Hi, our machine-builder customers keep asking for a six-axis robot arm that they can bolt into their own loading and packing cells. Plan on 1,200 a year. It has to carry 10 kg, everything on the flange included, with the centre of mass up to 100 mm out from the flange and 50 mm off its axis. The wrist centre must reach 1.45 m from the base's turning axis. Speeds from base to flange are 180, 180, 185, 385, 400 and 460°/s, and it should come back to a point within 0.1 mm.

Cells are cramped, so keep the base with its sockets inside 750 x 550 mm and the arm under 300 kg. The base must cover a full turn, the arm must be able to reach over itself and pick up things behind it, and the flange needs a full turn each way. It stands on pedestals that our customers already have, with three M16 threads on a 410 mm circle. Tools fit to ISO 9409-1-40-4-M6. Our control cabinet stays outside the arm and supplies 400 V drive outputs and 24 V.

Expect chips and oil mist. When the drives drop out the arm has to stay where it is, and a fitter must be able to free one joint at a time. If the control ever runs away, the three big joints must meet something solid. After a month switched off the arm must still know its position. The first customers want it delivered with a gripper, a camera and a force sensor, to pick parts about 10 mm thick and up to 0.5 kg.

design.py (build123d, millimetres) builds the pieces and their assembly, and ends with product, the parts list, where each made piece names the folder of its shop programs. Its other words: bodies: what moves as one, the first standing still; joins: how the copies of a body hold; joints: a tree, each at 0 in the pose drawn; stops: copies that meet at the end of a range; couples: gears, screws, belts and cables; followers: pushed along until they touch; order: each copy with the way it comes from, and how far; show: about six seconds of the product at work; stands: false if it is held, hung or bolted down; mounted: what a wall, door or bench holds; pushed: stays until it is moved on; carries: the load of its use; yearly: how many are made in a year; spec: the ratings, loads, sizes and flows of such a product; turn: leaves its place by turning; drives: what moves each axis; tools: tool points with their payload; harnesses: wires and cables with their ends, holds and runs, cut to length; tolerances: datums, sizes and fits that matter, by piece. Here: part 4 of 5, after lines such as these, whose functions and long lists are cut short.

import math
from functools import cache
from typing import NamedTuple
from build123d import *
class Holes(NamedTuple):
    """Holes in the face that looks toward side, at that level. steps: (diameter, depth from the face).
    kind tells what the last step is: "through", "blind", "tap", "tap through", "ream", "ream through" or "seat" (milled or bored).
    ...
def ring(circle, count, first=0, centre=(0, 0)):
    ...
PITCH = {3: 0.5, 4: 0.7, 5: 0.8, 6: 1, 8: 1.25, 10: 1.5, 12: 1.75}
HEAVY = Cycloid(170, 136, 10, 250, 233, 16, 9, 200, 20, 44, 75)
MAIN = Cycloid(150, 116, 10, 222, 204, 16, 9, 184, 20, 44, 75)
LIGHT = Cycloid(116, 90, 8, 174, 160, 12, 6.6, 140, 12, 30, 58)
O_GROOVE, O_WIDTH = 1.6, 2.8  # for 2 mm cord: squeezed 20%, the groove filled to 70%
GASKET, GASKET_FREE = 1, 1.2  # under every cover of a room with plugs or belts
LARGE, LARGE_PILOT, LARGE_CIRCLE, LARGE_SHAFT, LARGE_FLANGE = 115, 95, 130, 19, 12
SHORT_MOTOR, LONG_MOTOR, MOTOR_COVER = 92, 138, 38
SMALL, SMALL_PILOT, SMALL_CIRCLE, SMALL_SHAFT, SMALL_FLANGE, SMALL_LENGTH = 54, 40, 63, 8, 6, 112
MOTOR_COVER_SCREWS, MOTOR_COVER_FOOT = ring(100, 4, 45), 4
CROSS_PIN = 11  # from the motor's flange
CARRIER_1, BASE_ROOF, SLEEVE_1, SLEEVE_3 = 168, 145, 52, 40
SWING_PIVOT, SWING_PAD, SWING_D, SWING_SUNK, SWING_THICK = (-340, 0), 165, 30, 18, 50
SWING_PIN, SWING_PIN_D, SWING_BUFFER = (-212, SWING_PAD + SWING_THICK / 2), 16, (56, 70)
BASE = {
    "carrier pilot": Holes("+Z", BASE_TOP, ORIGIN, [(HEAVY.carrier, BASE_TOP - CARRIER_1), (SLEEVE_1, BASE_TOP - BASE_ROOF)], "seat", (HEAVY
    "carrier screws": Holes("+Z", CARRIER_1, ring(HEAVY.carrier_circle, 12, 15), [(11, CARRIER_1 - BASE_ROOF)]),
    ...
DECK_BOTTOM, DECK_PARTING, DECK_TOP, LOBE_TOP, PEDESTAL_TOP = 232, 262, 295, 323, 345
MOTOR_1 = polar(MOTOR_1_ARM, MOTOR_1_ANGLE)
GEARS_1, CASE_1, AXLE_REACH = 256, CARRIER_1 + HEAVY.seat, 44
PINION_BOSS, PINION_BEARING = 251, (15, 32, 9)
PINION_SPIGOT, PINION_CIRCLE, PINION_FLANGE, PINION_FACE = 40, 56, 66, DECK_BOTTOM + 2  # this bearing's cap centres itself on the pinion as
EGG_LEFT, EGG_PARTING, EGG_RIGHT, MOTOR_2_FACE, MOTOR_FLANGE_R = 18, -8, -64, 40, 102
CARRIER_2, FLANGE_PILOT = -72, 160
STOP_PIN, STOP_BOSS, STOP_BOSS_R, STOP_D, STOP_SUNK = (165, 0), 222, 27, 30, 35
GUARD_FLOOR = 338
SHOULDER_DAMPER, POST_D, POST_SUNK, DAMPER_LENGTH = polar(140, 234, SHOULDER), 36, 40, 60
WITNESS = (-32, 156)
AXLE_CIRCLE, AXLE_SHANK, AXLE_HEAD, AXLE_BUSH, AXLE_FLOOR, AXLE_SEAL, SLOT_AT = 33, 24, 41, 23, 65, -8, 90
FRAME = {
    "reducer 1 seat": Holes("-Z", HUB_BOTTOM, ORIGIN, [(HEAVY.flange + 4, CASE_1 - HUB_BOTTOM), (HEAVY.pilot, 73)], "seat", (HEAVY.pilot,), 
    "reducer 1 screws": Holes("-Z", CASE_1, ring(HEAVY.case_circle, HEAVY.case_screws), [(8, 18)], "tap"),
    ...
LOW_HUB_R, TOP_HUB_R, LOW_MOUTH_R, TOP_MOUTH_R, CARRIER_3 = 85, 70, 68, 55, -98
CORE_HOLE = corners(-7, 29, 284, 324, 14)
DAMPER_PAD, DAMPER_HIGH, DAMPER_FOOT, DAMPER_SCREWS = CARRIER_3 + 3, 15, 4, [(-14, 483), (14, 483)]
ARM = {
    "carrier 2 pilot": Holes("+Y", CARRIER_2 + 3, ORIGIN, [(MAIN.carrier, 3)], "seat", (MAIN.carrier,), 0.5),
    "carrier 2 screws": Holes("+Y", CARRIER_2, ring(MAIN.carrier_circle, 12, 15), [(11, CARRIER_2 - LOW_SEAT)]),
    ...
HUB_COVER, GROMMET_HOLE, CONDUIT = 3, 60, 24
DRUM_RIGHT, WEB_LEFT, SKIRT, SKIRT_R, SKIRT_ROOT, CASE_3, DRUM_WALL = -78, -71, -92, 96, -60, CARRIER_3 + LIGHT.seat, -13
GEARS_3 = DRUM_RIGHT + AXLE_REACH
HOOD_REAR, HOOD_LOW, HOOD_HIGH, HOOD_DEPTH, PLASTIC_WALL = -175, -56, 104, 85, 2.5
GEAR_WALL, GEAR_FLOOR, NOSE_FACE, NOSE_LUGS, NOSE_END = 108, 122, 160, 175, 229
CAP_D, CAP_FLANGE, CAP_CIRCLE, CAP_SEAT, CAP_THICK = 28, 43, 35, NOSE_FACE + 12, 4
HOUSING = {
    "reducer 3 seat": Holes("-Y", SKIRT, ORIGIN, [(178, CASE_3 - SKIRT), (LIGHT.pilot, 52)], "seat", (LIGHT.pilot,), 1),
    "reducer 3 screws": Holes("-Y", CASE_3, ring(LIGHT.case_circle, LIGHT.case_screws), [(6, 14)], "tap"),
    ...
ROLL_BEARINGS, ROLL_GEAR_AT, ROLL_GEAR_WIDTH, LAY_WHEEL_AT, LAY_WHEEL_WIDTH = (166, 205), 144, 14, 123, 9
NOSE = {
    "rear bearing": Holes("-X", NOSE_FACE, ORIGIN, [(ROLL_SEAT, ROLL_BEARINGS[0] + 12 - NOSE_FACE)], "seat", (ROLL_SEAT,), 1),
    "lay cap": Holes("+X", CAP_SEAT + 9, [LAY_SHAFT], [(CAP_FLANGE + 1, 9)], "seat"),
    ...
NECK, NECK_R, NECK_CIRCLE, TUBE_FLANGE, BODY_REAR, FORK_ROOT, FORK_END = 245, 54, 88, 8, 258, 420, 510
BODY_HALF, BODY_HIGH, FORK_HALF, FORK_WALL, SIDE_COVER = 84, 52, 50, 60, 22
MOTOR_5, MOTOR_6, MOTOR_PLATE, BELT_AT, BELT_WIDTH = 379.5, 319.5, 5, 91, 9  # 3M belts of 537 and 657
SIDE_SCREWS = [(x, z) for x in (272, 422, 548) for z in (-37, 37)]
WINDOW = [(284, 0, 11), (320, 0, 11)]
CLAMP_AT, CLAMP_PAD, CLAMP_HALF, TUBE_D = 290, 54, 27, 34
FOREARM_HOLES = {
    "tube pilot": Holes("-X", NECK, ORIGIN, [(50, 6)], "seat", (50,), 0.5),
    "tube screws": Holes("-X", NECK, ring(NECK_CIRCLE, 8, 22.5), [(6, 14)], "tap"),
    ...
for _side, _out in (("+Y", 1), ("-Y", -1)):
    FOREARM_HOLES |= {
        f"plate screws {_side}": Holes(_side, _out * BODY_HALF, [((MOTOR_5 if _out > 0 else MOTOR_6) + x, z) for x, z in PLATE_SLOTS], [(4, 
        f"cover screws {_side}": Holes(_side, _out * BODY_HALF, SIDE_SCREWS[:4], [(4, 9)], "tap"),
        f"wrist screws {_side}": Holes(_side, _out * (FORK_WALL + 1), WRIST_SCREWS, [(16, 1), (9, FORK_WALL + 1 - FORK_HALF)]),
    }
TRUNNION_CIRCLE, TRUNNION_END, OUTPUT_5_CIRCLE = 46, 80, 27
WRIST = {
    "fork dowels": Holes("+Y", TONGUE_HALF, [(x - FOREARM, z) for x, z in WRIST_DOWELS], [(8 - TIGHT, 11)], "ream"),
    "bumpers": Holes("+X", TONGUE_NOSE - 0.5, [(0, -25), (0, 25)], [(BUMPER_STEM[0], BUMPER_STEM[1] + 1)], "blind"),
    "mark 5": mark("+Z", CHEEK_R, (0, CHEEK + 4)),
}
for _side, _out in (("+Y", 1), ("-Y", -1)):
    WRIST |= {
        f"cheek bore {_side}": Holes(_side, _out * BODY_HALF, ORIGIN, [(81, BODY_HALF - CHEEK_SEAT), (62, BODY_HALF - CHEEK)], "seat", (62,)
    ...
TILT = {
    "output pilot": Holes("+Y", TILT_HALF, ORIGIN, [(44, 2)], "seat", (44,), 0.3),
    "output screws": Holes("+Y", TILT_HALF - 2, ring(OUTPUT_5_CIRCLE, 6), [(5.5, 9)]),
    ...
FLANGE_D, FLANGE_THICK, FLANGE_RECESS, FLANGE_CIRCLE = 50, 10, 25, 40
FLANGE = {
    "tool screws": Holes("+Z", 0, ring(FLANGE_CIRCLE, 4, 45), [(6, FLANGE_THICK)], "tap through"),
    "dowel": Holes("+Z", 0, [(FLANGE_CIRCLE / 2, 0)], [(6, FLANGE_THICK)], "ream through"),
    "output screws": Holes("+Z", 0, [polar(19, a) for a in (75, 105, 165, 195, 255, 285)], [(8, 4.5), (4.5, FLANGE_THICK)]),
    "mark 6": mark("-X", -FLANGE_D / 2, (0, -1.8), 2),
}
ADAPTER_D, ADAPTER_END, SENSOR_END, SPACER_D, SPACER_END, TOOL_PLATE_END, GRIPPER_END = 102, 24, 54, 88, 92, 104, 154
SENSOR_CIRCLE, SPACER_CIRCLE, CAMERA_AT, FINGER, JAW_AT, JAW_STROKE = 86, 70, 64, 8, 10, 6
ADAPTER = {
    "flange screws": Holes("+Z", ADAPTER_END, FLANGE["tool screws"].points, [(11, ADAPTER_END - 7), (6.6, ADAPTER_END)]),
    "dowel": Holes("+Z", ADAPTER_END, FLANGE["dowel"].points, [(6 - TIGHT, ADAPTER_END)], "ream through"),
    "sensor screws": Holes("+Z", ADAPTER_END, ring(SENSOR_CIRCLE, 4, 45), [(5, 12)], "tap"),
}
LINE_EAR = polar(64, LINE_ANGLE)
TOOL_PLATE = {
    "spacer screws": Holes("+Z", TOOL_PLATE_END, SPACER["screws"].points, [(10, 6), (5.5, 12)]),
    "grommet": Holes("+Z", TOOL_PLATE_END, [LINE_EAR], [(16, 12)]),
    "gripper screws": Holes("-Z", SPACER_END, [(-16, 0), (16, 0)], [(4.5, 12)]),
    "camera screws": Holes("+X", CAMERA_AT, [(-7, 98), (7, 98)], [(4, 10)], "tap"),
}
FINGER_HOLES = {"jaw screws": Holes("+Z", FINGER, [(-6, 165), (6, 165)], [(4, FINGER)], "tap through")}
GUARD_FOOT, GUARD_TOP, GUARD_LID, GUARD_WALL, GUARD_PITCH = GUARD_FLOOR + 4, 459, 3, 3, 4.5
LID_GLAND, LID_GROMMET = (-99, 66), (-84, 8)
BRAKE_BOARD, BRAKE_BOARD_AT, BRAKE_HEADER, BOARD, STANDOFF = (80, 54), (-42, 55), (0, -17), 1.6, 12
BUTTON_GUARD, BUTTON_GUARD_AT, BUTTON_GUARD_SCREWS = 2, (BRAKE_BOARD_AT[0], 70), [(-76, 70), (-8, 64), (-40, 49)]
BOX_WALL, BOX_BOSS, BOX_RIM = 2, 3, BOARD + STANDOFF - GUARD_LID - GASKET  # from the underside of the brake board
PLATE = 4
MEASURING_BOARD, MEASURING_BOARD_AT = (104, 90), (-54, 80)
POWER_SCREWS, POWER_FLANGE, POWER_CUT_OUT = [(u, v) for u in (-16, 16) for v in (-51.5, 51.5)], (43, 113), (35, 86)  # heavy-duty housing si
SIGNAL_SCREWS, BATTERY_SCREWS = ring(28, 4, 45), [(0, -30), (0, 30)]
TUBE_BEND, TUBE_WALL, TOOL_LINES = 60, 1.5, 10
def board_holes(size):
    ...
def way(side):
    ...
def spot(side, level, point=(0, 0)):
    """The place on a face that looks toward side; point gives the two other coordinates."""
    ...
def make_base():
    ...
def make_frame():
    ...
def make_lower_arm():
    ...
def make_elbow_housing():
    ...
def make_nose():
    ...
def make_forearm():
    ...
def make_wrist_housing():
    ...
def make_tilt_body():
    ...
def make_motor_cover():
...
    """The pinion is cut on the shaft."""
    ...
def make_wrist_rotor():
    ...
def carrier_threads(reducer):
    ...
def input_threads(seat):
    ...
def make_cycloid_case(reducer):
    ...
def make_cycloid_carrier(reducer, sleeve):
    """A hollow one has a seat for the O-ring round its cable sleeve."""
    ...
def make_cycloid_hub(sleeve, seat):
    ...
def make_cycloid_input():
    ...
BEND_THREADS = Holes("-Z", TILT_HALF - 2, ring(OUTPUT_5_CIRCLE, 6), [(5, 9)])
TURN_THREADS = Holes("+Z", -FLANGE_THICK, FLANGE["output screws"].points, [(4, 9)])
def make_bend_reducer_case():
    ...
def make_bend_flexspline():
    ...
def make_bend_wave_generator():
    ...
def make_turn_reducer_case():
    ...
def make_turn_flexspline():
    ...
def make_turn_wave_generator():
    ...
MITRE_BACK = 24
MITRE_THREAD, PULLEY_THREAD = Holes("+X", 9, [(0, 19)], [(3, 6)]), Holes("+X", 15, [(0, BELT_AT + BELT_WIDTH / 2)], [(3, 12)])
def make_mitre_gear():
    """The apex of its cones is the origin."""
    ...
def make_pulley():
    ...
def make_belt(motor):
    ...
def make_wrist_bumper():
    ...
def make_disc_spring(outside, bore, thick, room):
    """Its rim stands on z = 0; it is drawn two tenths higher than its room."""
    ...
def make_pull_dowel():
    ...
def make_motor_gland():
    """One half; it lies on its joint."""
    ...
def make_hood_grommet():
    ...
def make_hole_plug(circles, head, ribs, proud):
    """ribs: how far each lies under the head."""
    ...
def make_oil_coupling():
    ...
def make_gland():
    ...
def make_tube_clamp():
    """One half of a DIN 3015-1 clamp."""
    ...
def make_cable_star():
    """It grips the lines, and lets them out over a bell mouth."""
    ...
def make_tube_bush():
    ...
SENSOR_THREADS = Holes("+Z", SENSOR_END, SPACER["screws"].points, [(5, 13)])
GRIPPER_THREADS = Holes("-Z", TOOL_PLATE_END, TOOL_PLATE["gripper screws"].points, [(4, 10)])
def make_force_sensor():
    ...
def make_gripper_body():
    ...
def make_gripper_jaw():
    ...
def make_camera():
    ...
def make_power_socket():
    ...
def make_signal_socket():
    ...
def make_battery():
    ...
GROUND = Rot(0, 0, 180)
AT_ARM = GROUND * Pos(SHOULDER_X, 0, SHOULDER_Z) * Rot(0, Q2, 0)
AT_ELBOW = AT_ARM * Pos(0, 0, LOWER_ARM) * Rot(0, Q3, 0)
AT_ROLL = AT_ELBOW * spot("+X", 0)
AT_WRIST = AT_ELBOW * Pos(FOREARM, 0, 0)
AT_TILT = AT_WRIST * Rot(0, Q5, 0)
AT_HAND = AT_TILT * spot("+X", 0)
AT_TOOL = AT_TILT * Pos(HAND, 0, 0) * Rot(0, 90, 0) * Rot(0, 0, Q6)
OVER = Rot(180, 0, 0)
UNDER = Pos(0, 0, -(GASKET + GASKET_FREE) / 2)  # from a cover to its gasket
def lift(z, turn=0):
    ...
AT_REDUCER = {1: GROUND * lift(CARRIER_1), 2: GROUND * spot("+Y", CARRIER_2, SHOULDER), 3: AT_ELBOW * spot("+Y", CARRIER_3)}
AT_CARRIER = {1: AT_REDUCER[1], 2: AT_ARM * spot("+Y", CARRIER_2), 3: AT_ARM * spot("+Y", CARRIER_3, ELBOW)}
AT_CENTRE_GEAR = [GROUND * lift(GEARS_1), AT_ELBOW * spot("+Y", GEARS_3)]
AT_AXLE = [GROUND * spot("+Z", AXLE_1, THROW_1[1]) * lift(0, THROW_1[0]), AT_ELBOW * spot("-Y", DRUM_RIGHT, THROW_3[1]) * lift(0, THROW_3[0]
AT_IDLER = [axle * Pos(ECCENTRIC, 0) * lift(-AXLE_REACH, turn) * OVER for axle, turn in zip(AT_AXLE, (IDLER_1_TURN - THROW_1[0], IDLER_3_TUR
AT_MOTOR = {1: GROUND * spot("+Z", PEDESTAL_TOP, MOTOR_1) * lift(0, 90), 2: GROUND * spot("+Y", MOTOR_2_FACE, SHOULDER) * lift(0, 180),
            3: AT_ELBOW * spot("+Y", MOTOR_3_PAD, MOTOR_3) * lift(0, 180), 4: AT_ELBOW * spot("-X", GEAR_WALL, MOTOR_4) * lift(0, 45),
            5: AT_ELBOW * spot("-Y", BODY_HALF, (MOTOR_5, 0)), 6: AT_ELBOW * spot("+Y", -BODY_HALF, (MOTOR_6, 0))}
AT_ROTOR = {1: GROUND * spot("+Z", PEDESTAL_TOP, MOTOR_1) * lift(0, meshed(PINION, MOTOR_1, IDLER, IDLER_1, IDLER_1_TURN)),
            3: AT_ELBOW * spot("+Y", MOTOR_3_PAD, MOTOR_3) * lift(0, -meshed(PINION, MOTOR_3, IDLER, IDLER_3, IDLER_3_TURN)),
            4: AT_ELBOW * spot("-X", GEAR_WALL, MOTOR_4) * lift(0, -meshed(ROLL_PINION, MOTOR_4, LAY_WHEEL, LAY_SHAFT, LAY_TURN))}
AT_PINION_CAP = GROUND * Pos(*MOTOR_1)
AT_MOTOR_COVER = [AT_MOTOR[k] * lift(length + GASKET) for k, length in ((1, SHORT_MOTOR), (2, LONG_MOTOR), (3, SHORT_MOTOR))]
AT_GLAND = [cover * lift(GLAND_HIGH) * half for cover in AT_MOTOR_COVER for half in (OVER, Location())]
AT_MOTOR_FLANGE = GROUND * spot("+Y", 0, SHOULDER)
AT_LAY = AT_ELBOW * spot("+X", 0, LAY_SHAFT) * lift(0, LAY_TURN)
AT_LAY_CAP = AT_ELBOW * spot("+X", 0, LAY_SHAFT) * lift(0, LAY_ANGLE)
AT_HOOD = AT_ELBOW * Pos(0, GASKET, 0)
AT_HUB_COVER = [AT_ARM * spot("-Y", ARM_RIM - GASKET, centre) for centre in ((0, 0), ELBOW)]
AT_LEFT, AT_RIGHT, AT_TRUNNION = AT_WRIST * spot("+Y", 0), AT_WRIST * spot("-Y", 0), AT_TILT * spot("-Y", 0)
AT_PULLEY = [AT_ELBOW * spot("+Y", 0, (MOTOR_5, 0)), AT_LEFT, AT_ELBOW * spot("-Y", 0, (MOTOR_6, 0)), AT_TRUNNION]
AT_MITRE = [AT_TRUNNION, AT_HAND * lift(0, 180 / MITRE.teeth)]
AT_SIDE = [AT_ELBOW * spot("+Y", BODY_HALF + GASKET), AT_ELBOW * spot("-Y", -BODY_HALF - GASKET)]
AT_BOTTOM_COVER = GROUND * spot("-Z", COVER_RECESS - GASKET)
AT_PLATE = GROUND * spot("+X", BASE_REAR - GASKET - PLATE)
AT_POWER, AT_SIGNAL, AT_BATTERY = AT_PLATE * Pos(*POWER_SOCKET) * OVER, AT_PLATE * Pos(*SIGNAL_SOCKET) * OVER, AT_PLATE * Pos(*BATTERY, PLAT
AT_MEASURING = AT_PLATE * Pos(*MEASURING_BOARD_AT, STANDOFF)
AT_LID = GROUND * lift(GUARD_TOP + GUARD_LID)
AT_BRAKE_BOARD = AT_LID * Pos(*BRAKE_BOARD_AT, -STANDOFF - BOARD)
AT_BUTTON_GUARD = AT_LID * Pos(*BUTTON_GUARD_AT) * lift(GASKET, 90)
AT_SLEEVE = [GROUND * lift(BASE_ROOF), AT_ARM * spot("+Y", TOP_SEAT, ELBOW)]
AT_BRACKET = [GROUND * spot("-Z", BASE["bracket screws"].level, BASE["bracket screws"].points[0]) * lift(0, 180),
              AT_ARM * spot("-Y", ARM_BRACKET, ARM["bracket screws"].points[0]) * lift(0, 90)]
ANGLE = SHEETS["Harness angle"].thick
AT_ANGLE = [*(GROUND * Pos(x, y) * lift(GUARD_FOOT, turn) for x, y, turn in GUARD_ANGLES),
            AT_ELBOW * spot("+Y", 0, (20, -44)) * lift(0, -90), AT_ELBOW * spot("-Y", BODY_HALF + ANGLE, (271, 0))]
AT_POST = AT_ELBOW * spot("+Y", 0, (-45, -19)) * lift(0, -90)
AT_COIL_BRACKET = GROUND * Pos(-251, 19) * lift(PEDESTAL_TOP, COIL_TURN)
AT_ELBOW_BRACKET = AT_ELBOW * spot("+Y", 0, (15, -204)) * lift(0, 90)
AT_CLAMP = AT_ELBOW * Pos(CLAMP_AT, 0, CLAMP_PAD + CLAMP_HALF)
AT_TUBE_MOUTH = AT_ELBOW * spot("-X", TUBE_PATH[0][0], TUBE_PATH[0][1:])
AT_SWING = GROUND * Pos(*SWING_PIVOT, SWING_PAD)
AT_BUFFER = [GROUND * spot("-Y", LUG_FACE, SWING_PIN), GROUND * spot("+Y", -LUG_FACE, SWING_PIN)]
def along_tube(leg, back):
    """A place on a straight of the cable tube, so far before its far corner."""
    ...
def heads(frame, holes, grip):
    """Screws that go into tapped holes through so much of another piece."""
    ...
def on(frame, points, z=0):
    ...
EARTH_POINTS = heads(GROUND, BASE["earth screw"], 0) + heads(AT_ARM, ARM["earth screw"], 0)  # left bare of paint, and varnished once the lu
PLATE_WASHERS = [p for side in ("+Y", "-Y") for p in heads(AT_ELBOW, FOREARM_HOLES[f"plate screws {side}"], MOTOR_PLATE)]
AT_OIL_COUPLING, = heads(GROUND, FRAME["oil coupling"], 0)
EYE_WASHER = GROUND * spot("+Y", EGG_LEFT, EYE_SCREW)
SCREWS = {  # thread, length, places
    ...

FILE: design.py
    "Lay cap screw": (3, 10, heads(AT_ELBOW, NOSE["cap screws"], CAP_THICK)),
    "Large motor screw": (8, 25, [p for k in (1, 2) for p in on(AT_MOTOR[k], ring(LARGE_CIRCLE, 4, 45), LARGE_FLANGE)]),
    "Elbow motor screw": (8, 25, heads(AT_ELBOW, HOUSING["motor 3 screws"], LARGE_FLANGE)),
    "Motor cover screw": (4, 12, [p for cover in AT_MOTOR_COVER for p in on(cover, MOTOR_COVER_SCREWS, MOTOR_COVER_FOOT)]),

    "Motor flange screw": (6, 20, heads(AT_MOTOR_FLANGE, MOTOR_FLANGE_HOLES["frame screws"], -8)),
    "Sleeve screw": (4, 12, heads(AT_SLEEVE[0], SWIVEL_SLEEVE_HOLES["screws"], 0) + heads(AT_SLEEVE[1], ELBOW_SLEEVE_HOLES["screws"], 0)),
    "Bottom cover screw": (5, 12, heads(GROUND, BASE["cover screws"], SHEETS["Bottom cover"].thick + GASKET)),
    "Connector plate screw": (5, 12, heads(GROUND, BASE["plate screws"], PLATE + GASKET)),
    "Power socket screw": (4, 8, on(AT_POWER, POWER_SCREWS, 4)),
    "Signal socket screw": (3, 6, on(AT_SIGNAL, SIGNAL_SCREWS, 3)),
    "Battery screw": (3, 5, on(AT_BATTERY, BATTERY_SCREWS, 2)),
    "Earth screw": (5, 10, [p * lift(1.2) for p in EARTH_POINTS]),
    "Board screw": (3, 6, on(AT_MEASURING, board_holes(MEASURING_BOARD), BOARD)),
    "Brake box screw": (3, 12, on(AT_BRAKE_BOARD * OVER, board_holes(BRAKE_BOARD), BOX_BOSS + BOX_WALL)),
    "Harness bracket screw": (5, 10, heads(GROUND, BASE["bracket screws"], 3) + heads(AT_ARM, ARM["bracket screws"], 3)),
    "Harness angle screw": (4, 6, [p for angle in AT_ANGLE[:3] for p in on(angle, ANGLE_HOLES, ANGLE)] + on(AT_ANGLE[3] * OVER, ANGLE_HOLES)),
    "Harness post screw": (4, 10, on(AT_POST, ANGLE_HOLES, SHEETS["Harness post"].thick)),
    "Swing stop screw": (10, 70, heads(GROUND, BASE["swing pivot"], SWING_SUNK + SWING_SEAT)),
    "Elbow damper screw": (6, 14, heads(AT_ARM, ARM["damper screws"], DAMPER_FOOT)),
    "Eye screw": (8, 12, [EYE_WASHER * lift(1.6)]),
    "Witness plate screw": (3, 6, heads(AT_ARM, ARM["mark screws"], 1.5)),
    "Hub cover screw": (5, 12, heads(AT_ARM, ARM["low cover screws"], HUB_COVER + GASKET) + heads(AT_ARM, ARM["top cover screws"], HUB_COVER + GASKET)),
    "Guard floor screw": (6, 14, heads(GROUND, FRAME["guard screws"], 4)),
    "Guard screw": (4, 10, heads(GROUND, GUARD_HOLES["floor screws"], 4) + heads(GROUND, GUARD_HOLES["lid screws"], GUARD_LID)),
    "Button guard screw": (3, 6, on(AT_LID, BUTTON_GUARD_SCREWS, BUTTON_GUARD + GASKET)),
    "Hose bracket screw": (6, 14, heads(AT_MOTOR_FLANGE, MOTOR_FLANGE_HOLES["hose arm screws"], SHEETS["Hose arm"].thick) + heads(GROUND, FRAME["rear bracket screws"], SHEETS["Coil bracket"].thick)
                           + heads(AT_ELBOW, HOUSING["bracket screws"], SHEETS["Elbow bracket"].thick)),
    "Rear cover screw": (4, 10, heads(AT_HOOD, HOUSING["hood screws"], 3)),
    "Roll motor screw": (5, 14, on(AT_MOTOR[4], ring(SMALL_CIRCLE, 4, 45), SMALL_FLANGE)),
    "Nose screw": (6, 30, heads(AT_ELBOW, HOUSING["nose screws"], NOSE_LUGS - NOSE_FACE)),
    "Neck screw": (6, 20, heads(AT_ELBOW, FOREARM_HOLES["tube screws"], TUBE_FLANGE)),
    "Fork screw": (8, 25, [p for side in ("+Y", "-Y") for p in heads(AT_ELBOW, FOREARM_HOLES[f"wrist screws {side}"], -1)]),
    "Wrist motor screw": (5, 12, [p for k in (5, 6) for p in on(AT_MOTOR[k], ring(SMALL_CIRCLE, 4, 45), SMALL_FLANGE)]),
    "Motor plate screw": (4, 12, [p * lift(0.8) for p in PLATE_WASHERS]),
    "Side cover screw": (4, 12, [p for cover in AT_SIDE for p in on(cover, SIDE_SCREWS, 3)]),
    "Cheek screw": (4, 16, [p for side in ("+Y", "-Y") for p in heads(AT_WRIST, WRIST[f"cheek screws {side}"], 8)]),
    "Tilt body screw": (5, 16, heads(AT_TILT * spot("+Y", 0), BEND_THREADS, 9)),
    "Trunnion screw": (4, 12, heads(AT_TILT, TILT["trunnion screws"], 6)),
    "Tilt ring screw": (3, 16, heads(AT_HAND, TILT_RING_HOLES["screws"], -5)),
    "Tool flange screw": (4, 12, heads(AT_TOOL, FLANGE["output screws"], -4.5)),
    "Tube clamp screw": (6, 60, heads(AT_ELBOW, FOREARM_HOLES["clamp screws"], 2 * CLAMP_HALF - 4)),
    "Adapter screw": (6, 16, heads(AT_TOOL, FLANGE["tool screws"], 7)),
    "Sensor screw": (5, 20, heads(AT_TOOL, ADAPTER["sensor screws"], 10)),
    "Spacer screw": (5, 55, heads(AT_TOOL, TOOL_PLATE["spacer screws"], -6)),
    "Gripper screw": (4, 20, heads(AT_TOOL, TOOL_PLATE["gripper screws"], 0)),
    "Camera screw": (4, 16, heads(AT_TOOL, TOOL_PLATE["camera screws"], 8)),
    "Finger screw": (4, 14, [p for turn in (0, 180) for p in heads(AT_TOOL * lift(0, turn), Holes("+Y", JAW_AT, FINGER_HOLES["jaw screws"].points, []), 8)]),
}
BLANKING_PLUGS = heads(GROUND, FRAME["plugs"], 0)[2:]
OIL_PLUGS = heads(GROUND, FRAME["plugs"], 0)[:2] + heads(AT_ELBOW, HOUSING["oil plugs"], 0) + heads(AT_ELBOW, NOSE["oil plug"], 0) + heads(AT_TILT, TILT["grease plug"], 0)
BEARINGS = {  # name, sizes, places; those of the cross shaft keep the mitre gears' grease in
    "Idler bearing": ("double-row angular-contact ball bearing 3004 C3, 20 x 42 x 16", (20, 42, 16), AT_IDLER),
    "Pinion bearing": ("BEARING 6002", PINION_BEARING, [GROUND * spot("-Z", PINION_BOSS, MOTOR_1)]),
    "Lay bearing": ("BEARING 608", (8, 22, 7), [AT_LAY * lift(GEAR_FLOOR - 7), AT_LAY * lift(NOSE_FACE + 1)]),
    "Roll bearing": ("angular-contact ball bearing 71910, 50 x 72 x 12", (50, 72, 12), [AT_ROLL * lift(x) for x in ROLL_BEARINGS]),
    "Tilt bearing": ("sealed ball bearing 6005-2RS, 25 x 47 x 12, greased for life", (25, 47, 12), [AT_RIGHT * lift(54)]),
    "Cross bearing": ("sealed ball bearing 688-2RS, 8 x 16 x 5", (8, 16, 5), [AT_TRUNNION * lift(MITRE_BACK), AT_TRUNNION * lift(TRUNNION_END - 5)]),
}


def screws(name):
    d, length, places = SCREWS[name]
    return [place * make_cap_screw(d, length) for place in places]


def rings(name, make):
    _, sizes, places = BEARINGS[name]
    return [place * make(*sizes) for place in places]


def each(places, piece):
    return [place * piece for place in places]


if __name__ == "__main__":
    assembly = Compound(children=[
        GROUND * make_base(),  # Base-1
        AT_BOTTOM_COVER * make_bottom_cover(),  # Bottom cover-1
        AT_BOTTOM_COVER * UNDER * make_bottom_gasket(),  # Bottom gasket-1
        AT_PLATE * make_connector_plate(),  # Connector plate-1
        AT_PLATE * lift(PLATE + GASKET) * UNDER * make_plate_gasket(),  # Plate gasket-1
        AT_POWER * make_power_socket(),  # Power socket-1
        AT_SIGNAL * make_signal_socket(),  # Signal socket-1
        AT_BATTERY * make_battery(),  # Battery-1
        *each(EARTH_POINTS, make_ring(5.1, 10.2, 1.2)),  # Earth washer
        AT_MEASURING * make_measuring_board(),  # Measuring board-1
        *each(on(AT_MEASURING, board_holes(MEASURING_BOARD), -STANDOFF) + on(AT_BRAKE_BOARD * OVER, board_holes(BRAKE_BOARD), -STANDOFF - BOARD), make_ring(3, 4.2, STANDOFF)),  # Standoff
        AT_SWING * make_swing_stop(),  # Swing stop-1
        AT_SWING * make_swing_bush(),  # Swing bush-1
        *each([buffer * lift(-20) for buffer in AT_BUFFER], make_dowel(SWING_PIN_D, 40)),  # Swing dowel
        *each(AT_BUFFER, make_ring(SWING_PIN_D - 0.4, *SWING_BUFFER, 1)),  # Swing buffer
        AT_SLEEVE[0] * make_swivel_sleeve(),  # Swivel sleeve-1
        GROUND * lift(LOBE_TOP) * make_swivel_grommet(),  # Swivel grommet-1
        *each(AT_BRACKET, make_harness_bracket()),  # Harness bracket
        *each(AT_ANGLE, make_harness_angle()),  # Harness angle
        AT_POST * make_harness_post(),  # Harness post-1
        GROUND * make_frame(),  # Frame-1
        GROUND * Pos(*STOP_PIN, STOP_BOSS + STOP_SUNK) * make_stop_pin(),  # Stop pin-1
        AT_REDUCER[1] * make_cycloid_case(HEAVY),  # Swivel reducer case-1
        AT_CARRIER[1] * make_cycloid_carrier(HEAVY, SLEEVE_1),  # Swivel reducer carrier-1
        AT_REDUCER[1] * make_cycloid_hub(SLEEVE_1, GEARS_1 - CARRIER_1),  # Swivel reducer input-1
        AT_REDUCER[2] * make_cycloid_case(MAIN),  # Shoulder reducer case-1
        AT_CARRIER[2] * make_cycloid_carrier(MAIN, 0),  # Shoulder reducer carrier-1
        AT_REDUCER[2] * lift(0, 180) * make_cycloid_input(),  # Shoulder reducer input-1
        AT_REDUCER[3] * make_cycloid_case(LIGHT),  # Elbow reducer case-1
        AT_CARRIER[3] * make_cycloid_carrier(LIGHT, SLEEVE_3),  # Elbow reducer carrier-1
        AT_REDUCER[3] * make_cycloid_hub(SLEEVE_3, GEARS_3 - CARRIER_3),  # Elbow reducer input-1
        AT_REDUCER[1] * lift(HEAVY.seat - O_GROOVE / 2) * make_o_ring(HEAVY.pilot),  # Swivel case seal-1
        AT_CARRIER[1] * lift(O_GROOVE / 2) * make_o_ring(HEAVY.carrier - 10),  # Swivel carrier seal-1
        AT_REDUCER[2] * lift(MAIN.seat - O_GROOVE / 2) * make_o_ring(MAIN.pilot),  # Main case seal-1
        AT_CARRIER[2] * lift(O_GROOVE / 2) * make_o_ring(MAIN.carrier - 10),  # Main carrier seal-1
        AT_REDUCER[3] * lift(LIGHT.seat - O_GROOVE / 2) * make_o_ring(LIGHT.pilot),  # Elbow case seal-1
        AT_CARRIER[3] * lift(O_GROOVE / 2) * make_o_ring(LIGHT.carrier - 10),  # Elbow carrier seal-1
        *[AT_MOTOR[k] * lift(O_GROOVE / 2) * make_o_ring(LARGE_PILOT) for k in (1, 2, 3)],  # Motor seal
        AT_CARRIER[1] * lift(O_WIDTH / 2) * make_o_ring(SLEEVE_1),  # Swivel sleeve seal-1
        AT_CARRIER[3] * lift(O_WIDTH / 2) * make_o_ring(SLEEVE_3),  # Elbow sleeve seal-1
        AT_MOTOR_FLANGE * lift(EGG_LEFT - O_GROOVE / 2) * make_o_ring(FLANGE_PILOT),  # Flange seal-1
        *[axle * lift(AXLE_SEAL) * make_o_ring(AXLE_SHANK - 4) for axle in AT_AXLE],  # Axle seal
        AT_ROLL * lift(NOSE_FACE + O_GROOVE / 2) * make_nose_seal(),  # Nose seal-1
        AT_MOTOR[4] * lift(O_GROOVE / 2) * make_o_ring(SMALL_PILOT),  # Roll motor seal-1
        GROUND * spot("-Z", FRAME["sleeve seal"].level + 8) * make_lip_seal(SLEEVE_1, 68, 8),  # Swivel lip seal-1
        AT_ELBOW * spot("-Y", DRUM_WALL + 7) * make_lip_seal(SLEEVE_3, 52, 7),  # Elbow lip seal-1
        *each(AT_CENTRE_GEAR, make_centre_gear()),  # Centre gear
        *each(AT_IDLER, make_idler()),  # Idler
        *each(AT_AXLE, make_idler_axle()),  # Idler axle
        *each(AT_AXLE, make_idler_spacer()),  # Idler spacer
        *rings("Idler bearing", make_inner_ring),  # Idler bearing inner
        *rings("Idler bearing", make_outer_ring),  # Idler bearing outer
        AT_ROTOR[1] * OVER * make_swivel_pinion(),  # Swivel pinion-1
        *rings("Pinion bearing", make_inner_ring),  # Pinion bearing inner
        *rings("Pinion bearing", make_outer_ring),  # Pinion bearing outer
        AT_PINION_CAP * make_pinion_cap(),  # Pinion cap-1
        AT_PINION_CAP * lift(PINION_FACE + O_GROOVE / 2) * make_o_ring(PINION_SPIGOT),  # Pinion cap seal-1
        AT_ROTOR[3] * OVER * make_elbow_pinion(),  # Elbow pinion-1
        *[AT_ROTOR[k] * spot("+X", -13, (0, -CROSS_PIN)) * make_ring(3, 5, 26, 0.4) for k in (1, 3)],  # Pinion pin
        *[AT_MOTOR[k] * make_large_stator(SHORT_MOTOR) for k in (1, 3)],  # Main motor stator
        *[AT_ROTOR[k] * make_large_rotor(SHORT_MOTOR) for k in (1, 3)],  # Main motor rotor
        *[AT_MOTOR[k] * lift(SHORT_MOTOR - 32) * make_ring(12.6, 84, 26) for k in (1, 3)],  # Main motor brake
        *[AT_MOTOR[k] * lift(SHORT_MOTOR) * make_ring(12.6, 44, 11) for k in (1, 3)],  # Main motor resolver
        AT_MOTOR[2] * make_large_stator(LONG_MOTOR),  # Shoulder motor stator-1
        AT_MOTOR[2] * make_large_rotor(LONG_MOTOR),  # Shoulder motor rotor-1
        AT_MOTOR[2] * lift(LONG_MOTOR - 32) * make_ring(12.6, 84, 26),  # Shoulder motor brake-1
        AT_MOTOR[2] * lift(LONG_MOTOR) * make_ring(12.6, 44, 11),  # Shoulder motor resolver-1
        *each(AT_MOTOR_COVER, make_motor_cover()),  # Motor cover
        *each([cover * UNDER for cover in AT_MOTOR_COVER], make_motor_gasket()),  # Motor gasket
        *each(AT_GLAND, make_motor_gland()),  # Motor gland
        *each([AT_MOTOR[2] * lift(4, turn) * Pos(0, LARGE / 2) for turn in (0, 90, 180, 270)], make_motor_ribs()),  # Motor ribs
        AT_MOTOR_FLANGE * make_motor_flange(),  # Motor flange-1
        *each(OIL_PLUGS, make_oil_plug()),  # Oil plug
        *each(BLANKING_PLUGS, make_oil_plug()),  # Blanking plug
        EYE_WASHER * make_ring(8.4, 16, 1.6),  # Eye washer-1
        heads(AT_MOTOR_FLANGE, LEVEL_PLUG, -2.5)[0] * make_set_screw(8, 8),  # Level plug-1
        AT_OIL_COUPLING * make_ring(8.2, 14, 1),  # Coupling seal-1
        AT_OIL_COUPLING * lift(1) * make_oil_coupling(),  # Oil coupling-1
        GROUND * spot("-Y", EGG_RIGHT, SHOULDER_DAMPER) * make_ring(POST_D, 70, DAMPER_LENGTH, 1),  # Shoulder damper-1
        GROUND * spot("+Y", EGG_RIGHT + POST_SUNK, SHOULDER_DAMPER) * make_damper_post(),  # Damper post-1
        GROUND * lift(GUARD_FLOOR) * make_guard_floor(),  # Guard floor-1
        GROUND * make_ribbed_guard(),  # Ribbed guard-1
        GROUND * lift(GUARD_TOP) * make_guard_lid(),  # Guard lid-1
        AT_BRAKE_BOARD * make_brake_board(),  # Brake board-1
        AT_BRAKE_BOARD * make_brake_box(),  # Brake box-1
        AT_BRAKE_BOARD * lift(BOX_RIM + GASKET) * UNDER * make_box_gasket(),  # Box gasket-1
        AT_BUTTON_GUARD * UNDER * make_button_membrane(),  # Button membrane-1
        AT_BUTTON_GUARD * make_button_guard(),  # Button guard-1
        AT_LID * Pos(*LID_GLAND) * make_gland(),  # Lid gland-1
        AT_LID * Pos(*LID_GROMMET) * make_grommet(24, 19, GUARD_LID),  # Lid grommet-1
        GROUND * spot("-Y", MOTOR_2_FACE + SHEETS["Hose arm"].thick) * make_hose_arm(),  # Hose arm-1
        AT_COIL_BRACKET * make_coil_bracket(),  # Coil bracket-1
        AT_ARM * make_lower_arm(),  # Lower arm-1
        *each([AT_HUB_COVER[0] * lift(0, turn) for turn in (0, 180)], make_shoulder_cover()),  # Shoulder cover
        AT_HUB_COVER[0] * UNDER * make_shoulder_gasket(),  # Shoulder gasket-1
        AT_HUB_COVER[0] * lift(HUB_COVER) * make_grommet(GROMMET_HOLE, CONDUIT, HUB_COVER + GASKET),  # Shoulder grommet-1
        AT_HUB_COVER[1] * make_elbow_cover(),  # Elbow cover-1
        AT_HUB_COVER[1] * UNDER * make_elbow_gasket(),  # Elbow gasket-1
        AT_ARM * spot("+Y", -85) * make_hole_plug([(x, -z, r) for x, z, r in CORE_HOLE[::-1]], 1, (3, 5.5, 8), 1.6),  # Core plug-1
        AT_ARM * spot("+Y", ARM["mark screws"].level, WITNESS) * lift(0, 180) * make_witness_plate(),  # Witness plate-1
        AT_ARM * make_elbow_damper(),  # Elbow damper-1
        AT_SLEEVE[1] * make_elbow_sleeve(),  # Elbow sleeve-1
        AT_ELBOW * make_elbow_housing(),  # Elbow housing-1
        AT_HOOD * make_rear_cover(),  # Rear cover-1
        AT_HOOD * make_hood_grommet(),  # Hood grommet-1
        AT_ELBOW * spot("-Y", 0) * UNDER * make_hood_gasket(),  # Hood gasket-1
        AT_ROLL * lift(GEAR_WALL) * UNDER * make_wall_gasket(),  # Wall gasket-1
        AT_ELBOW_BRACKET * make_elbow_bracket(),  # Elbow bracket-1
        AT_ELBOW * make_nose(),  # Nose-1
        *each(heads(AT_ELBOW, HOUSING["nose dowels"], -9), make_dowel(6, 16)),  # Nose dowel
        AT_MOTOR[4] * make_small_stator(sealed=True),  # Roll motor stator-1
        AT_ROTOR[4] * make_roll_rotor(),  # Roll motor rotor-1
        AT_MOTOR[4] * lift(64) * make_ring(8.6, 44, 24),  # Roll motor brake-1
        AT_MOTOR[4] * lift(90) * make_ring(8.6, 37, 16),  # Roll motor resolver-1
        AT_LAY * make_lay_shaft(),  # Lay shaft-1
        AT_LAY * make_lay_wheel(),  # Lay wheel-1
        AT_LAY * make_key(LAY_KEY),  # Lay key-1
        AT_LAY_CAP * make_lay_cap(),  # Lay cap-1
        AT_LAY_CAP * lift(CAP_SEAL) * make_o_ring(CAP_D - 4),  # Lay cap seal-1
        AT_LAY * lift(CAP_FLOOR - 0.5) * make_disc_spring(21.8, 12.3, 0.35, 0.5),  # Lay spring-1
        *rings("Lay bearing", make_inner_ring),  # Lay bearing inner
        *rings("Lay bearing", make_outer_ring),  # Lay bearing outer
        AT_ROLL * make_roll_tube(),  # Roll tube-1
        AT_ROLL * make_roll_spacer(),  # Roll spacer-1
        AT_ROLL * make_roll_gear(),  # Roll gear-1
        AT_ROLL * make_key(ROLL_KEY),  # Roll key-1
        AT_ROLL * lift(ROLL_GEAR_AT) * make_locknut(),  # Locknut-1
        *rings("Roll bearing", make_inner_ring),  # Roll bearing inner
        *rings("Roll bearing", make_outer_ring),  # Roll bearing outer
        AT_ROLL * lift(GEAR_FLOOR - 7) * make_lip_seal(45, 58, 7),  # Rear lip seal-1
        AT_ROLL * lift(NOSE_END - 1) * OVER * make_lip_seal(56, 72, 8),  # Nose lip seal-1
        AT_ELBOW * make_forearm(),  # Forearm-1
        *each(AT_SIDE, make_side_cover()),  # Side cover
        *each([side * UNDER for side in AT_SIDE], make_side_gasket()),  # Side gasket
        *each([side * lift(SIDE_COVER) for side in AT_SIDE], make_hole_plug(WINDOW, 0.8, (PLASTIC_WALL + 0.1,), 0.6)),  # Window plug
        *[AT_MOTOR[k] * make_small_stator() for k in (5, 6)],  # Wrist motor stator
        *[AT_MOTOR[k] * make_wrist_rotor() for k in (5, 6)],  # Wrist motor rotor
        *[AT_MOTOR[k] * lift(64) * make_ring(8.6, 44, 24) for k in (5, 6)],  # Wrist motor brake
        *[AT_MOTOR[k] * lift(90) * make_ring(8.6, 37, 16) for k in (5, 6)],  # Wrist motor resolver
        *each([AT_MOTOR[k] * OVER for k in (5, 6)], make_motor_plate()),  # Motor plate
        *each(PLATE_WASHERS, make_ring(4.3, 9, 0.8)),  # Plate washer
        *each(AT_PULLEY, make_pulley()),  # Pulley
        *[heads(pulley, PULLEY_THREAD, -3.5)[0] * make_set_screw(3, 8) for pulley in AT_PULLEY],  # Pulley set screw
        AT_ELBOW * spot("+Y", 0) * make_belt(MOTOR_5),  # Bend belt-1
        AT_ELBOW * spot("-Y", 0) * make_belt(MOTOR_6),  # Turn belt-1
        AT_WRIST * make_wrist_housing(),  # Wrist housing-1
        *each(heads(AT_WRIST, WRIST["fork dowels"], -11), make_pull_dowel()),  # Fork dowel
        *each(heads(AT_WRIST, WRIST["bumpers"], -0.2), make_wrist_bumper()),  # Wrist bumper
        AT_LEFT * make_bend_reducer_case(),  # Bend reducer case-1
        AT_TILT * spot("+Y", 0) * make_bend_flexspline(),  # Bend flexspline-1
        AT_LEFT * make_bend_wave_generator(),  # Bend wave generator-1
        AT_TILT * make_tilt_body(),  # Tilt body-1
        AT_TRUNNION * make_trunnion(),  # Trunnion-1
        AT_RIGHT * make_bearing_cap(),  # Bearing cap-1
        AT_RIGHT * lift(66) * make_disc_spring(46.5, 30.5, 0.6, 1),  # Tilt spring-1
        *rings("Tilt bearing", make_inner_ring),  # Tilt bearing inner
        *rings("Tilt bearing", make_outer_ring),  # Tilt bearing outer
        AT_TRUNNION * make_cross_shaft(),  # Cross shaft-1
        *rings("Cross bearing", make_inner_ring),  # Cross bearing inner
        *rings("Cross bearing", make_outer_ring),  # Cross bearing outer
        *each(AT_MITRE, make_mitre_gear()),  # Mitre gear
        *[heads(gear, MITRE_THREAD, -0.5)[0] * make_set_screw(3, 5) for gear in AT_MITRE],  # Mitre set screw
        *each([hub * lift(key.at, 90) for hubs, key in ((AT_PULLEY, PULLEY_KEY), (AT_MITRE, MITRE_KEY)) for hub in hubs], make_key(HUB_KEY)),  # Hub key

        AT_HAND * make_turn_reducer_case(),  # Turn reducer case-1
        AT_TOOL * make_turn_flexspline(),  # Turn flexspline-1
        AT_MITRE[1] * make_turn_wave_generator(),  # Turn wave generator-1
        AT_HAND * make_tilt_ring(),  # Tilt ring-1
        AT_TOOL * make_tool_flange(),  # Tool flange-1
        AT_TOOL * Pos(FLANGE_CIRCLE / 2, 0, -8) * make_dowel(6, 16),  # Tool dowel-1
        AT_TOOL * make_tool_adapter(),  # Tool adapter-1
        AT_TOOL * make_force_sensor(),  # Force sensor-1
        AT_TOOL * make_tool_spacer(),  # Tool spacer-1
        AT_TOOL * make_tool_plate(),  # Tool plate-1
        AT_TOOL * Pos(*LINE_EAR, TOOL_PLATE_END) * make_grommet(16, TOOL_LINES, TOOL_PLATE_END - SPACER_END),  # Tool grommet-1
        AT_TOOL * make_camera(),  # Camera-1
        AT_TOOL * make_gripper_body(),  # Gripper body-1
        *each([AT_TOOL, AT_TOOL * lift(0, 180)], make_gripper_jaw()),  # Gripper jaw
        *each([AT_TOOL * spot("-Y", y) for y in (JAW_AT, FINGER - JAW_AT)], make_finger()),  # Finger
        AT_ELBOW * make_cable_tube(),  # Cable tube-1
        *each([AT_CLAMP * OVER, AT_CLAMP], make_tube_clamp()),  # Tube clamp
        *each([along_tube(2, 60), along_tube(3, 62)], make_ring(TUBE_D - 1, 44, 17, 2)),  # Tube protector
        along_tube(3, 0) * make_cable_star(),  # Cable star-1
        AT_TUBE_MOUTH * make_tube_bush(),  # Tube bush-1
        *screws("Carrier 1 screw"),  # Carrier 1 screw
        *screws("Carrier 2 screw"),  # Carrier 2 screw
        *screws("Carrier 3 screw"),  # Carrier 3 screw
        *screws("Case 1 screw"),  # Case 1 screw
        *screws("Case 2 screw"),  # Case 2 screw
        *screws("Case 3 screw"),  # Case 3 screw
        *screws("Centre gear screw"),  # Centre gear screw
        *screws("Input gear screw"),  # Input gear screw
        *screws("Axle screw"),  # Axle screw
        *screws("Pinion cap screw"),  # Pinion cap screw
        *screws("Lay cap screw"),  # Lay cap screw
        *screws("Large motor screw"),  # Large motor screw
        *screws("Elbow motor screw"),  # Elbow motor screw
        *screws("Motor cover screw"),  # Motor cover screw
        *screws("Motor flange screw"),  # Motor flange screw
        *screws("Sleeve screw"),  # Sleeve screw
        *screws("Bottom cover screw"),  # Bottom cover screw
        *screws("Connector plate screw"),  # Connector plate screw
        *screws("Power socket screw"),  # Power socket screw
        *screws("Signal socket screw"),  # Signal socket screw
        *screws("Battery screw"),  # Battery screw
        *screws("Earth screw"),  # Earth screw
        *screws("Board screw"),  # Board screw
        *screws("Brake box screw"),  # Brake box screw
        *screws("Harness bracket screw"),  # Harness bracket screw
        *screws("Harness angle screw"),  # Harness angle screw
        *screws("Harness post screw"),  # Harness post screw
        *screws("Swing stop screw"),  # Swing stop screw
        *screws("Elbow damper screw"),  # Elbow damper screw
        *screws("Eye screw"),  # Eye screw
        *screws("Witness plate screw"),  # Witness plate screw
        *screws("Hub cover screw"),  # Hub cover screw
        *screws("Guard floor screw"),  # Guard floor screw
        *screws("Guard screw"),  # Guard screw
        *screws("Button guard screw"),  # Button guard screw
        *screws("Hose bracket screw"),  # Hose bracket screw
        *screws("Rear cover screw"),  # Rear cover screw
        *screws("Roll motor screw"),  # Roll motor screw
        *screws("Nose screw"),  # Nose screw
        *screws("Neck screw"),  # Neck screw
        *screws("Fork screw"),  # Fork screw
        *screws("Wrist motor screw"),  # Wrist motor screw
        *screws("Motor plate screw"),  # Motor plate screw
        *screws("Side cover screw"),  # Side cover screw
        *screws("Cheek screw"),  # Cheek screw
        *screws("Tilt body screw"),  # Tilt body screw
        *screws("Trunnion screw"),  # Trunnion screw
        *screws("Tilt ring screw"),  # Tilt ring screw
        *screws("Tool flange screw"),  # Tool flange screw
        *screws("Tube clamp screw"),  # Tube clamp screw
        *screws("Adapter screw"),  # Adapter screw
        *screws("Sensor screw"),  # Sensor screw
        *screws("Spacer screw"),  # Spacer screw
        *screws("Gripper screw"),  # Gripper screw
        *screws("Camera screw"),  # Camera screw
        *screws("Finger screw"),  # Finger screw
    ])


# ---------------------------------------------------------------- product

ORANGE, ORANGE_PLASTIC, ZINC, STEEL = "#d9571e paint", "#d9571e plastic", "zinc steel", "steel"
IRON, A356, ALUMINIUM, CASE_STEEL, ALLOY_STEEL, SHEET_STEEL = "ductile iron", "aluminium A356", "aluminium 6061-T6", "case-hardening steel 16MnCr5", "alloy steel 42CrMo4", "mild steel S235"
STRONG_SHEET = "structural steel S355"
# The iron is EN-GJS-500-7. A356 leaves the foundry as T6, and 42CrMo4 is bought quenched and tempered; neither treatment is a step here
MADE = {
    (IRON, ORANGE): ["Base", "Frame", "Lower arm"],
    (A356, ORANGE): ["Elbow housing", "Nose", "Forearm", "Wrist housing", "Tilt body"],
    ("aluminium A380", ORANGE): ["Motor cover"],
    ("ABS V0", ORANGE_PLASTIC): ["Rear cover", "Side cover", "Brake box"],
    ("rubber NBR", ORANGE_PLASTIC): ["Elbow damper"],  # 90 Shore A
    ("aluminium 6063-T6", ORANGE): ["Motor ribs", "Ribbed guard"],
    (SHEET_STEEL, "#e8681a paint"): ["Cable tube"],
    (ALUMINIUM, ORANGE): ["Motor flange", "Tilt ring"],
    (ALUMINIUM, "aluminium"): ["Bearing cap", "Tool spacer"],
    (ALUMINIUM, "black anodised aluminium"): ["Swivel sleeve", "Elbow sleeve"],
    (ALUMINIUM, "black paint"): ["Tool adapter"],
    (ALUMINIUM, "#6e7073 paint"): ["Tool plate", "Finger"],
    (CASE_STEEL, STEEL): ["Swivel pinion", "Elbow pinion", "Idler", "Centre gear", "Lay shaft", "Lay wheel", "Roll gear"],
    (ALLOY_STEEL, STEEL): ["Idler axle", "Idler spacer", "Trunnion", "Cross shaft", "Roll spacer"],
    (ALLOY_STEEL, "blackened steel"): ["Tool flange", "Swing bush", "Damper post", "Lay cap", "Pinion cap"],
    (ALLOY_STEEL, ORANGE): ["Roll tube", "Stop pin"],
    (SHEET_STEEL, ORANGE): ["Guard floor", "Guard lid", "Shoulder cover", "Elbow cover"],
    (SHEET_STEEL, ZINC): ["Bottom cover", "Connector plate", "Button guard", "Coil bracket", "Harness bracket", "Harness angle", "Harness post", "Witness plate", "Motor plate"],
    (STRONG_SHEET, ZINC): ["Hose arm", "Elbow bracket", "Swing stop"],
    ("rubber NBR", "black rubber"): ["Plate gasket", "Motor gasket", "Side gasket", "Hood gasket", "Wall gasket", "Shoulder gasket", "Elbow gasket", "Box gasket", "Bottom gasket"],
    ("silicone", "black rubber"): ["Button membrane"],  # 40 Shore A
    ("FR4", "green plastic"): ["Measuring board", "Brake board"],
}


def point(frame, *at):
    return [round(v, 3) for v in (frame * Pos(*at or (0, 0, 0))).position]


def toward(frame, side="+Z"):
    heading = way(side) if isinstance(side, str) else Vector(side).normalized()
    return [round(v, 6) for v in (frame * Pos(heading)).position - frame.position]


def threads(holes):
    (_, relief), (d, depth) = [(0, 0), *holes.steps][-2:]
    return [{"male": False, "d": d, "pitch": PITCH[d], "from": point(place, 0, 0, -relief), "to": point(place, 0, 0, -depth)} for place in heads(Location(), holes, 0)]


def thread(male, d, pitch, z0, z1):
    return [{"male": male, "d": d, "pitch": pitch, "from": [0, 0, z0], "to": [0, 0, z1]}]


def bought(name, finish, material, grams, tapped=()):
    return {"bought": name, "finish": finish, "material": material, "grams": grams, **({"threads": tapped} if tapped else {})}


def motor(prefix, name, finish, grams, tapped=()):
    name = f"AC servo motor {name}, 400 V, with 24 V spring brake, resolver, thermistor and shaft seal"
    return {f"{prefix} motor {part}": bought(name, look, "steel", mass, tapped if part == "stator" else ())
            for part, look, mass in zip(("stator", "rotor", "brake", "resolver"), (finish, STEEL, "blackened steel", "copper"), grams)}


def reducer(name, parts):
    return {piece: bought(name, STEEL, "steel", grams, threads(holes) if holes else ()) for piece, grams, holes in parts}


PIECES = {name: {"folder": name.lower().replace(" ", "_"), "material": material, "finish": finish} for (material, finish), names in MADE.items() for name in names}
PIECES["Stop pin"]["threads"] = PIECES["Damper post"]["threads"] = thread(True, STOP_STUD[0], PITCH[STOP_STUD[0]], 3, STOP_STUD[1])
PIECES["Frame"]["threads"] = threads(FRAME["stop pin"]) + threads(FRAME["damper post"])
PIECES |= {name: {"bought": f"ISO4762 M{d}x{length}"} for name, (d, length, _) in SCREWS.items()}
for _name in ("Large motor screw", "Elbow motor screw", "Motor cover screw", "Motor flange screw", "Guard screw", "Nose screw", "Neck screw", "Side cover screw", "Hub cover screw", "Elbow damper screw"):
    PIECES[_name]["finish"] = ORANGE  # these, the large motors and the plugs get their colour from the top coat on the assembled arm
PIECES["Eye screw"]["finish"] = PIECES["Earth screw"]["finish"] = ZINC
PIECES |= {f"{name} {which}": {"bought": kind, **({} if kind.startswith("BEARING") else {"finish": STEEL, "material": "bearing steel 100Cr6"})}
           for name, (kind, _, _) in BEARINGS.items() for which in ("inner", "outer")}
GRIPPER = "parallel gripper with double-acting pneumatic cylinder, 6 mm and 150 N a jaw at 6 bar"
PIECES |= {
    **motor("Main", "1.2 kW, 3.8 N m, to 4500 rpm", ORANGE, (4100, 900, 950, 110), threads(LARGE_COVER_THREADS[SHORT_MOTOR])),
    **motor("Shoulder", "2.3 kW, 7.3 N m, to 4500 rpm", ORANGE, (6800, 1900, 950, 110), threads(LARGE_COVER_THREADS[LONG_MOTOR])),
    **motor("Roll", "0.3 kW, 0.95 N m, to 6500 rpm, with pinion shaft", "black paint", (900, 300, 250, 90)),
    **motor("Wrist", "0.3 kW, 0.95 N m, to 6500 rpm", "black paint", (900, 280, 250, 90)),
    **reducer("hollow cycloidal reducer size 100C, 36.75:1, 980 N m, with main bearings for 2450 N m",
              [("Swivel reducer case", 8200, None), ("Swivel reducer carrier", 9900, carrier_threads(HEAVY)), ("Swivel reducer input", 1400, input_threads(GEARS_1 - CARRIER_1))]),
    **reducer("cycloidal reducer size 80E, 121:1, 784 N m, with main bearings",
              [("Shoulder reducer case", 5600, None), ("Shoulder reducer carrier", 7500, carrier_threads(MAIN)), ("Shoulder reducer input", 450, None)]),
    **reducer("hollow cycloidal reducer size 27C, 36.6:1, 265 N m, with main bearings",
              [("Elbow reducer case", 3400, None), ("Elbow reducer carrier", 4100, carrier_threads(LIGHT)), ("Elbow reducer input", 1000, input_threads(GEARS_3 - CARRIER_3))]),
    **reducer("strain wave reducer unit size 17, 80:1, 29 N m, with crossed-roller bearing and input shaft",
              [("Bend reducer case", 440, None), ("Bend flexspline", 180, BEND_THREADS), ("Bend wave generator", 80, None)]),
    **reducer("strain wave reducer unit size 14, 80:1, 10 N m, with crossed-roller bearing and input shaft",
              [("Turn reducer case", 300, None), ("Turn flexspline", 160, TURN_THREADS), ("Turn wave generator", 50, None)]),
    "Mitre gear": bought("hardened mitre gear, module 1.25, 20 teeth, bore 8 H7 with keyway", STEEL, "steel", 25, threads(MITRE_THREAD)),
    "Pulley": bought("toothed pulley HTD 32-3M-09, bore 8 H7 with keyway", "blackened steel", "steel", 54, threads(PULLEY_THREAD)),
    "Bend belt": bought("toothed belt HTD 537-3M-09", "black rubber", "rubber CR", 12),
    "Turn belt": bought("toothed belt HTD 657-3M-09", "black rubber", "rubber CR", 15),
    "Pulley set screw": {"bought": "ISO4026 M3x8"}, "Mitre set screw": {"bought": "ISO4026 M3x5"},
    "Swing dowel": bought("hardened dowel pin ISO 8734 16x40", STEEL, "steel", 62),
    "Fork dowel": bought("dowel pin ISO 8735 8x20, with pulling thread", STEEL, "steel", 7),
    "Earth washer": bought("serrated conical contact washer NF E 25-511 M5, drawn as tightened", ZINC, "spring steel", 0.6),
    "Lay spring": bought("ball bearing disc spring 21.8 x 12.3 x 0.35, free height 0.75", "blackened steel", "spring steel", 0.7),
    "Tilt spring": bought("ball bearing disc spring 46.5 x 30.5 x 0.6, free height 1.5", "blackened steel", "spring steel", 4.5),
    "Nose dowel": {"bought": "ISO2338 6x16"}, "Tool dowel": {"bought": "ISO2338 6x16"},
    "Standoff": {"bought": f"STANDOFF M3x{STANDOFF}"}, "Eye washer": {"bought": "ISO7089 M8", "finish": ZINC}, "Plate washer": {"bought": "ISO7089 M4"},
    "Swivel case seal": {"bought": "ORING 200x2"}, "Swivel carrier seal": {"bought": "ORING 160x2"}, "Pinion cap seal": {"bought": "ORING 40x2"},
    "Main case seal": {"bought": "ORING 184x2"}, "Main carrier seal": {"bought": "ORING 140x2"}, "Elbow case seal": {"bought": "ORING 140x2"},
    "Elbow carrier seal": {"bought": "ORING 106x2"}, "Motor seal": {"bought": "ORING 95x2"}, "Roll motor seal": {"bought": "ORING 40x2"}, "Flange seal": {"bought": "ORING 160x2"},
    "Swivel sleeve seal": {"bought": "ORING 52x2"}, "Elbow sleeve seal": {"bought": "ORING 40x2"}, "Axle seal": {"bought": "ORING 20x2"}, "Lay cap seal": {"bought": "ORING 24x2"},
    "Nose seal": bought("O-ring 165 x 2, laid in a shaped groove", "black rubber", "rubber NBR", 2),
    **{name: bought(f"radial shaft seal DIN 3760 A {size}", "brown rubber", "rubber FKM", 18)
       for name, size in (("Swivel lip seal", "52x68x8"), ("Elbow lip seal", "40x52x7"), ("Rear lip seal", "45x58x7"), ("Nose lip seal", "56x72x8"))},
    "Pinion pin": bought("spring pin ISO 8752 5x26", "blackened steel", "spring steel", 3),
    "Lay key": bought("parallel key DIN 6885 A 3x3x8", STEEL, "steel", 0.5), "Roll key": bought("parallel key DIN 6885 A 8x7x18", STEEL, "steel", 7),
    "Hub key": bought("parallel key DIN 6885 A 2x2x8", STEEL, "steel", 0.2),
    "Locknut": bought("slotted self-locking nut M48x1.5", "blackened steel", "steel", 115, thread(False, *LOCKNUT[:2], 0, -10)),
    "Oil plug": bought("screw plug M8 with sealing ring", ORANGE, "steel", 6, thread(True, 8, PITCH[8], 0, -8)),
    "Blanking plug": bought("screw plug M8", ORANGE, "steel", 6, thread(True, 8, PITCH[8], 0, -8)),
    "Level plug": bought("headless screw plug M8, coated with sealant", ORANGE, "steel", 2, thread(True, 8, PITCH[8], 0, -8)),
    "Oil coupling": bought("oil filling coupling M8 with dust cap", "#2b4f9e plastic", "brass", 50, thread(True, 8, PITCH[8], 0, -10)),
    "Coupling seal": bought("sealing ring DIN 7603 A 8 x 14 x 1", "copper", "copper", 1),
    "Shoulder damper": bought("polyurethane buffer tube 70 x 36 x 60, 95 Shore A", "black plastic", "polyurethane", 205),
    "Swing buffer": bought("polyurethane buffer tube 56 x 16 x 70, 95 Shore A", "black rubber", "TPU", 190),
    "Wrist bumper": bought("push-in polyurethane bumper 14 x 4.5", "black rubber", "TPU", 1),
    "Motor gland": bought("half of a split cable gland for two leads", ORANGE_PLASTIC, "rubber CR", 7),
    "Hood grommet": bought("slit grommet for two leads, 8 and 11", "black rubber", "rubber CR", 12),
    "Core plug": bought("ribbed plug 36 x 40", "#3a2420 plastic", "rubber NBR", 16), "Window plug": bought("snap-in oblong plug 22 x 58", "#2a2422 plastic", "LDPE", 3),
    "Lid gland": bought("slit snap-in cable bushing 20", ORANGE_PLASTIC, "PA6", 8),
    "Lid grommet": bought("slit grommet 19 x 24 x 3", "black rubber", "rubber CR", 3), "Shoulder grommet": bought("slit grommet 24 x 60 x 4", "black rubber", "rubber CR", 36),
    "Swivel grommet": bought("slit membrane grommet for a 54 bore and a 16 cable", "black rubber", "rubber NBR", 16),
    "Power socket": bought("heavy-duty bulkhead socket size 16B, 40 pins and earthed housing, 500 V 16 A", "grey paint", "aluminium", 240),
    "Signal socket": bought("M23 flange socket, 12 pins", "nickel", "brass", 45),
    "Battery": bought("lithium battery pack 7.2 V 2.4 Ah, primary cells with fuse, in a holder", "white plastic", "ABS", 60),
    "Tube clamp": bought("half of pipe clamp DIN 3015-1 for 34", ORANGE_PLASTIC, "PA6", 35),
    "Tube protector": bought("protector ring for 34 tube", "#6b3a2a plastic", "rubber CR", 13), "Cable star": bought("cable star for 34 tube", "black plastic", "TPU", 70),
    "Tube bush": bought("slit cable bush 10 for 34 tube", "black rubber", "rubber CR", 12), "Tool grommet": bought("slit grommet 10 x 16 x 12", "black rubber", "rubber CR", 3),
    "Force sensor": bought("six-axis force and torque sensor 100, 660 N, 24 V", "aluminium", "aluminium", 900, threads(SENSOR_THREADS)),
    "Camera": bought("Ethernet camera, powered over its data pairs, 48 V 3 W", "black plastic", "aluminium", 90),
    "Gripper body": bought(GRIPPER, "black paint", "aluminium", 340, threads(GRIPPER_THREADS)),
    "Gripper jaw": bought(GRIPPER, STEEL, "steel", 35),
}
PIECES["Shoulder motor rotor"]["threads"] = threads(SHAFT_THREAD)


def some(name, *numbers):
    return [f"{name}-{k}" for k in numbers]


def first(*names):
    return [f"{name}-1" for name in names]


def all_of(name, share=1, shares=1):
    """The copies of a screw, or one of several equal shares of them."""
    count = len(SCREWS[name][2]) // shares
    return some(name, *range((share - 1) * count + 1, share * count + 1))


def still_parts(prefix, k=1):
    return [f"{prefix} motor {part}-{k}" for part in ("stator", "brake", "resolver")]


def whole_motor(prefix, k=1):
    return still_parts(prefix, k) + [f"{prefix} motor rotor-{k}"]


def whole_reducer(prefix):
    return [f"{prefix} reducer {part}-1" for part in ("case", "carrier", "input")]


def whole_bearing(name, k=1):
    return [f"{name} inner-{k}", f"{name} outer-{k}"]


BODIES = {
    "base": ["Base-1"],
    "swing stop": ["Swing stop-1"],
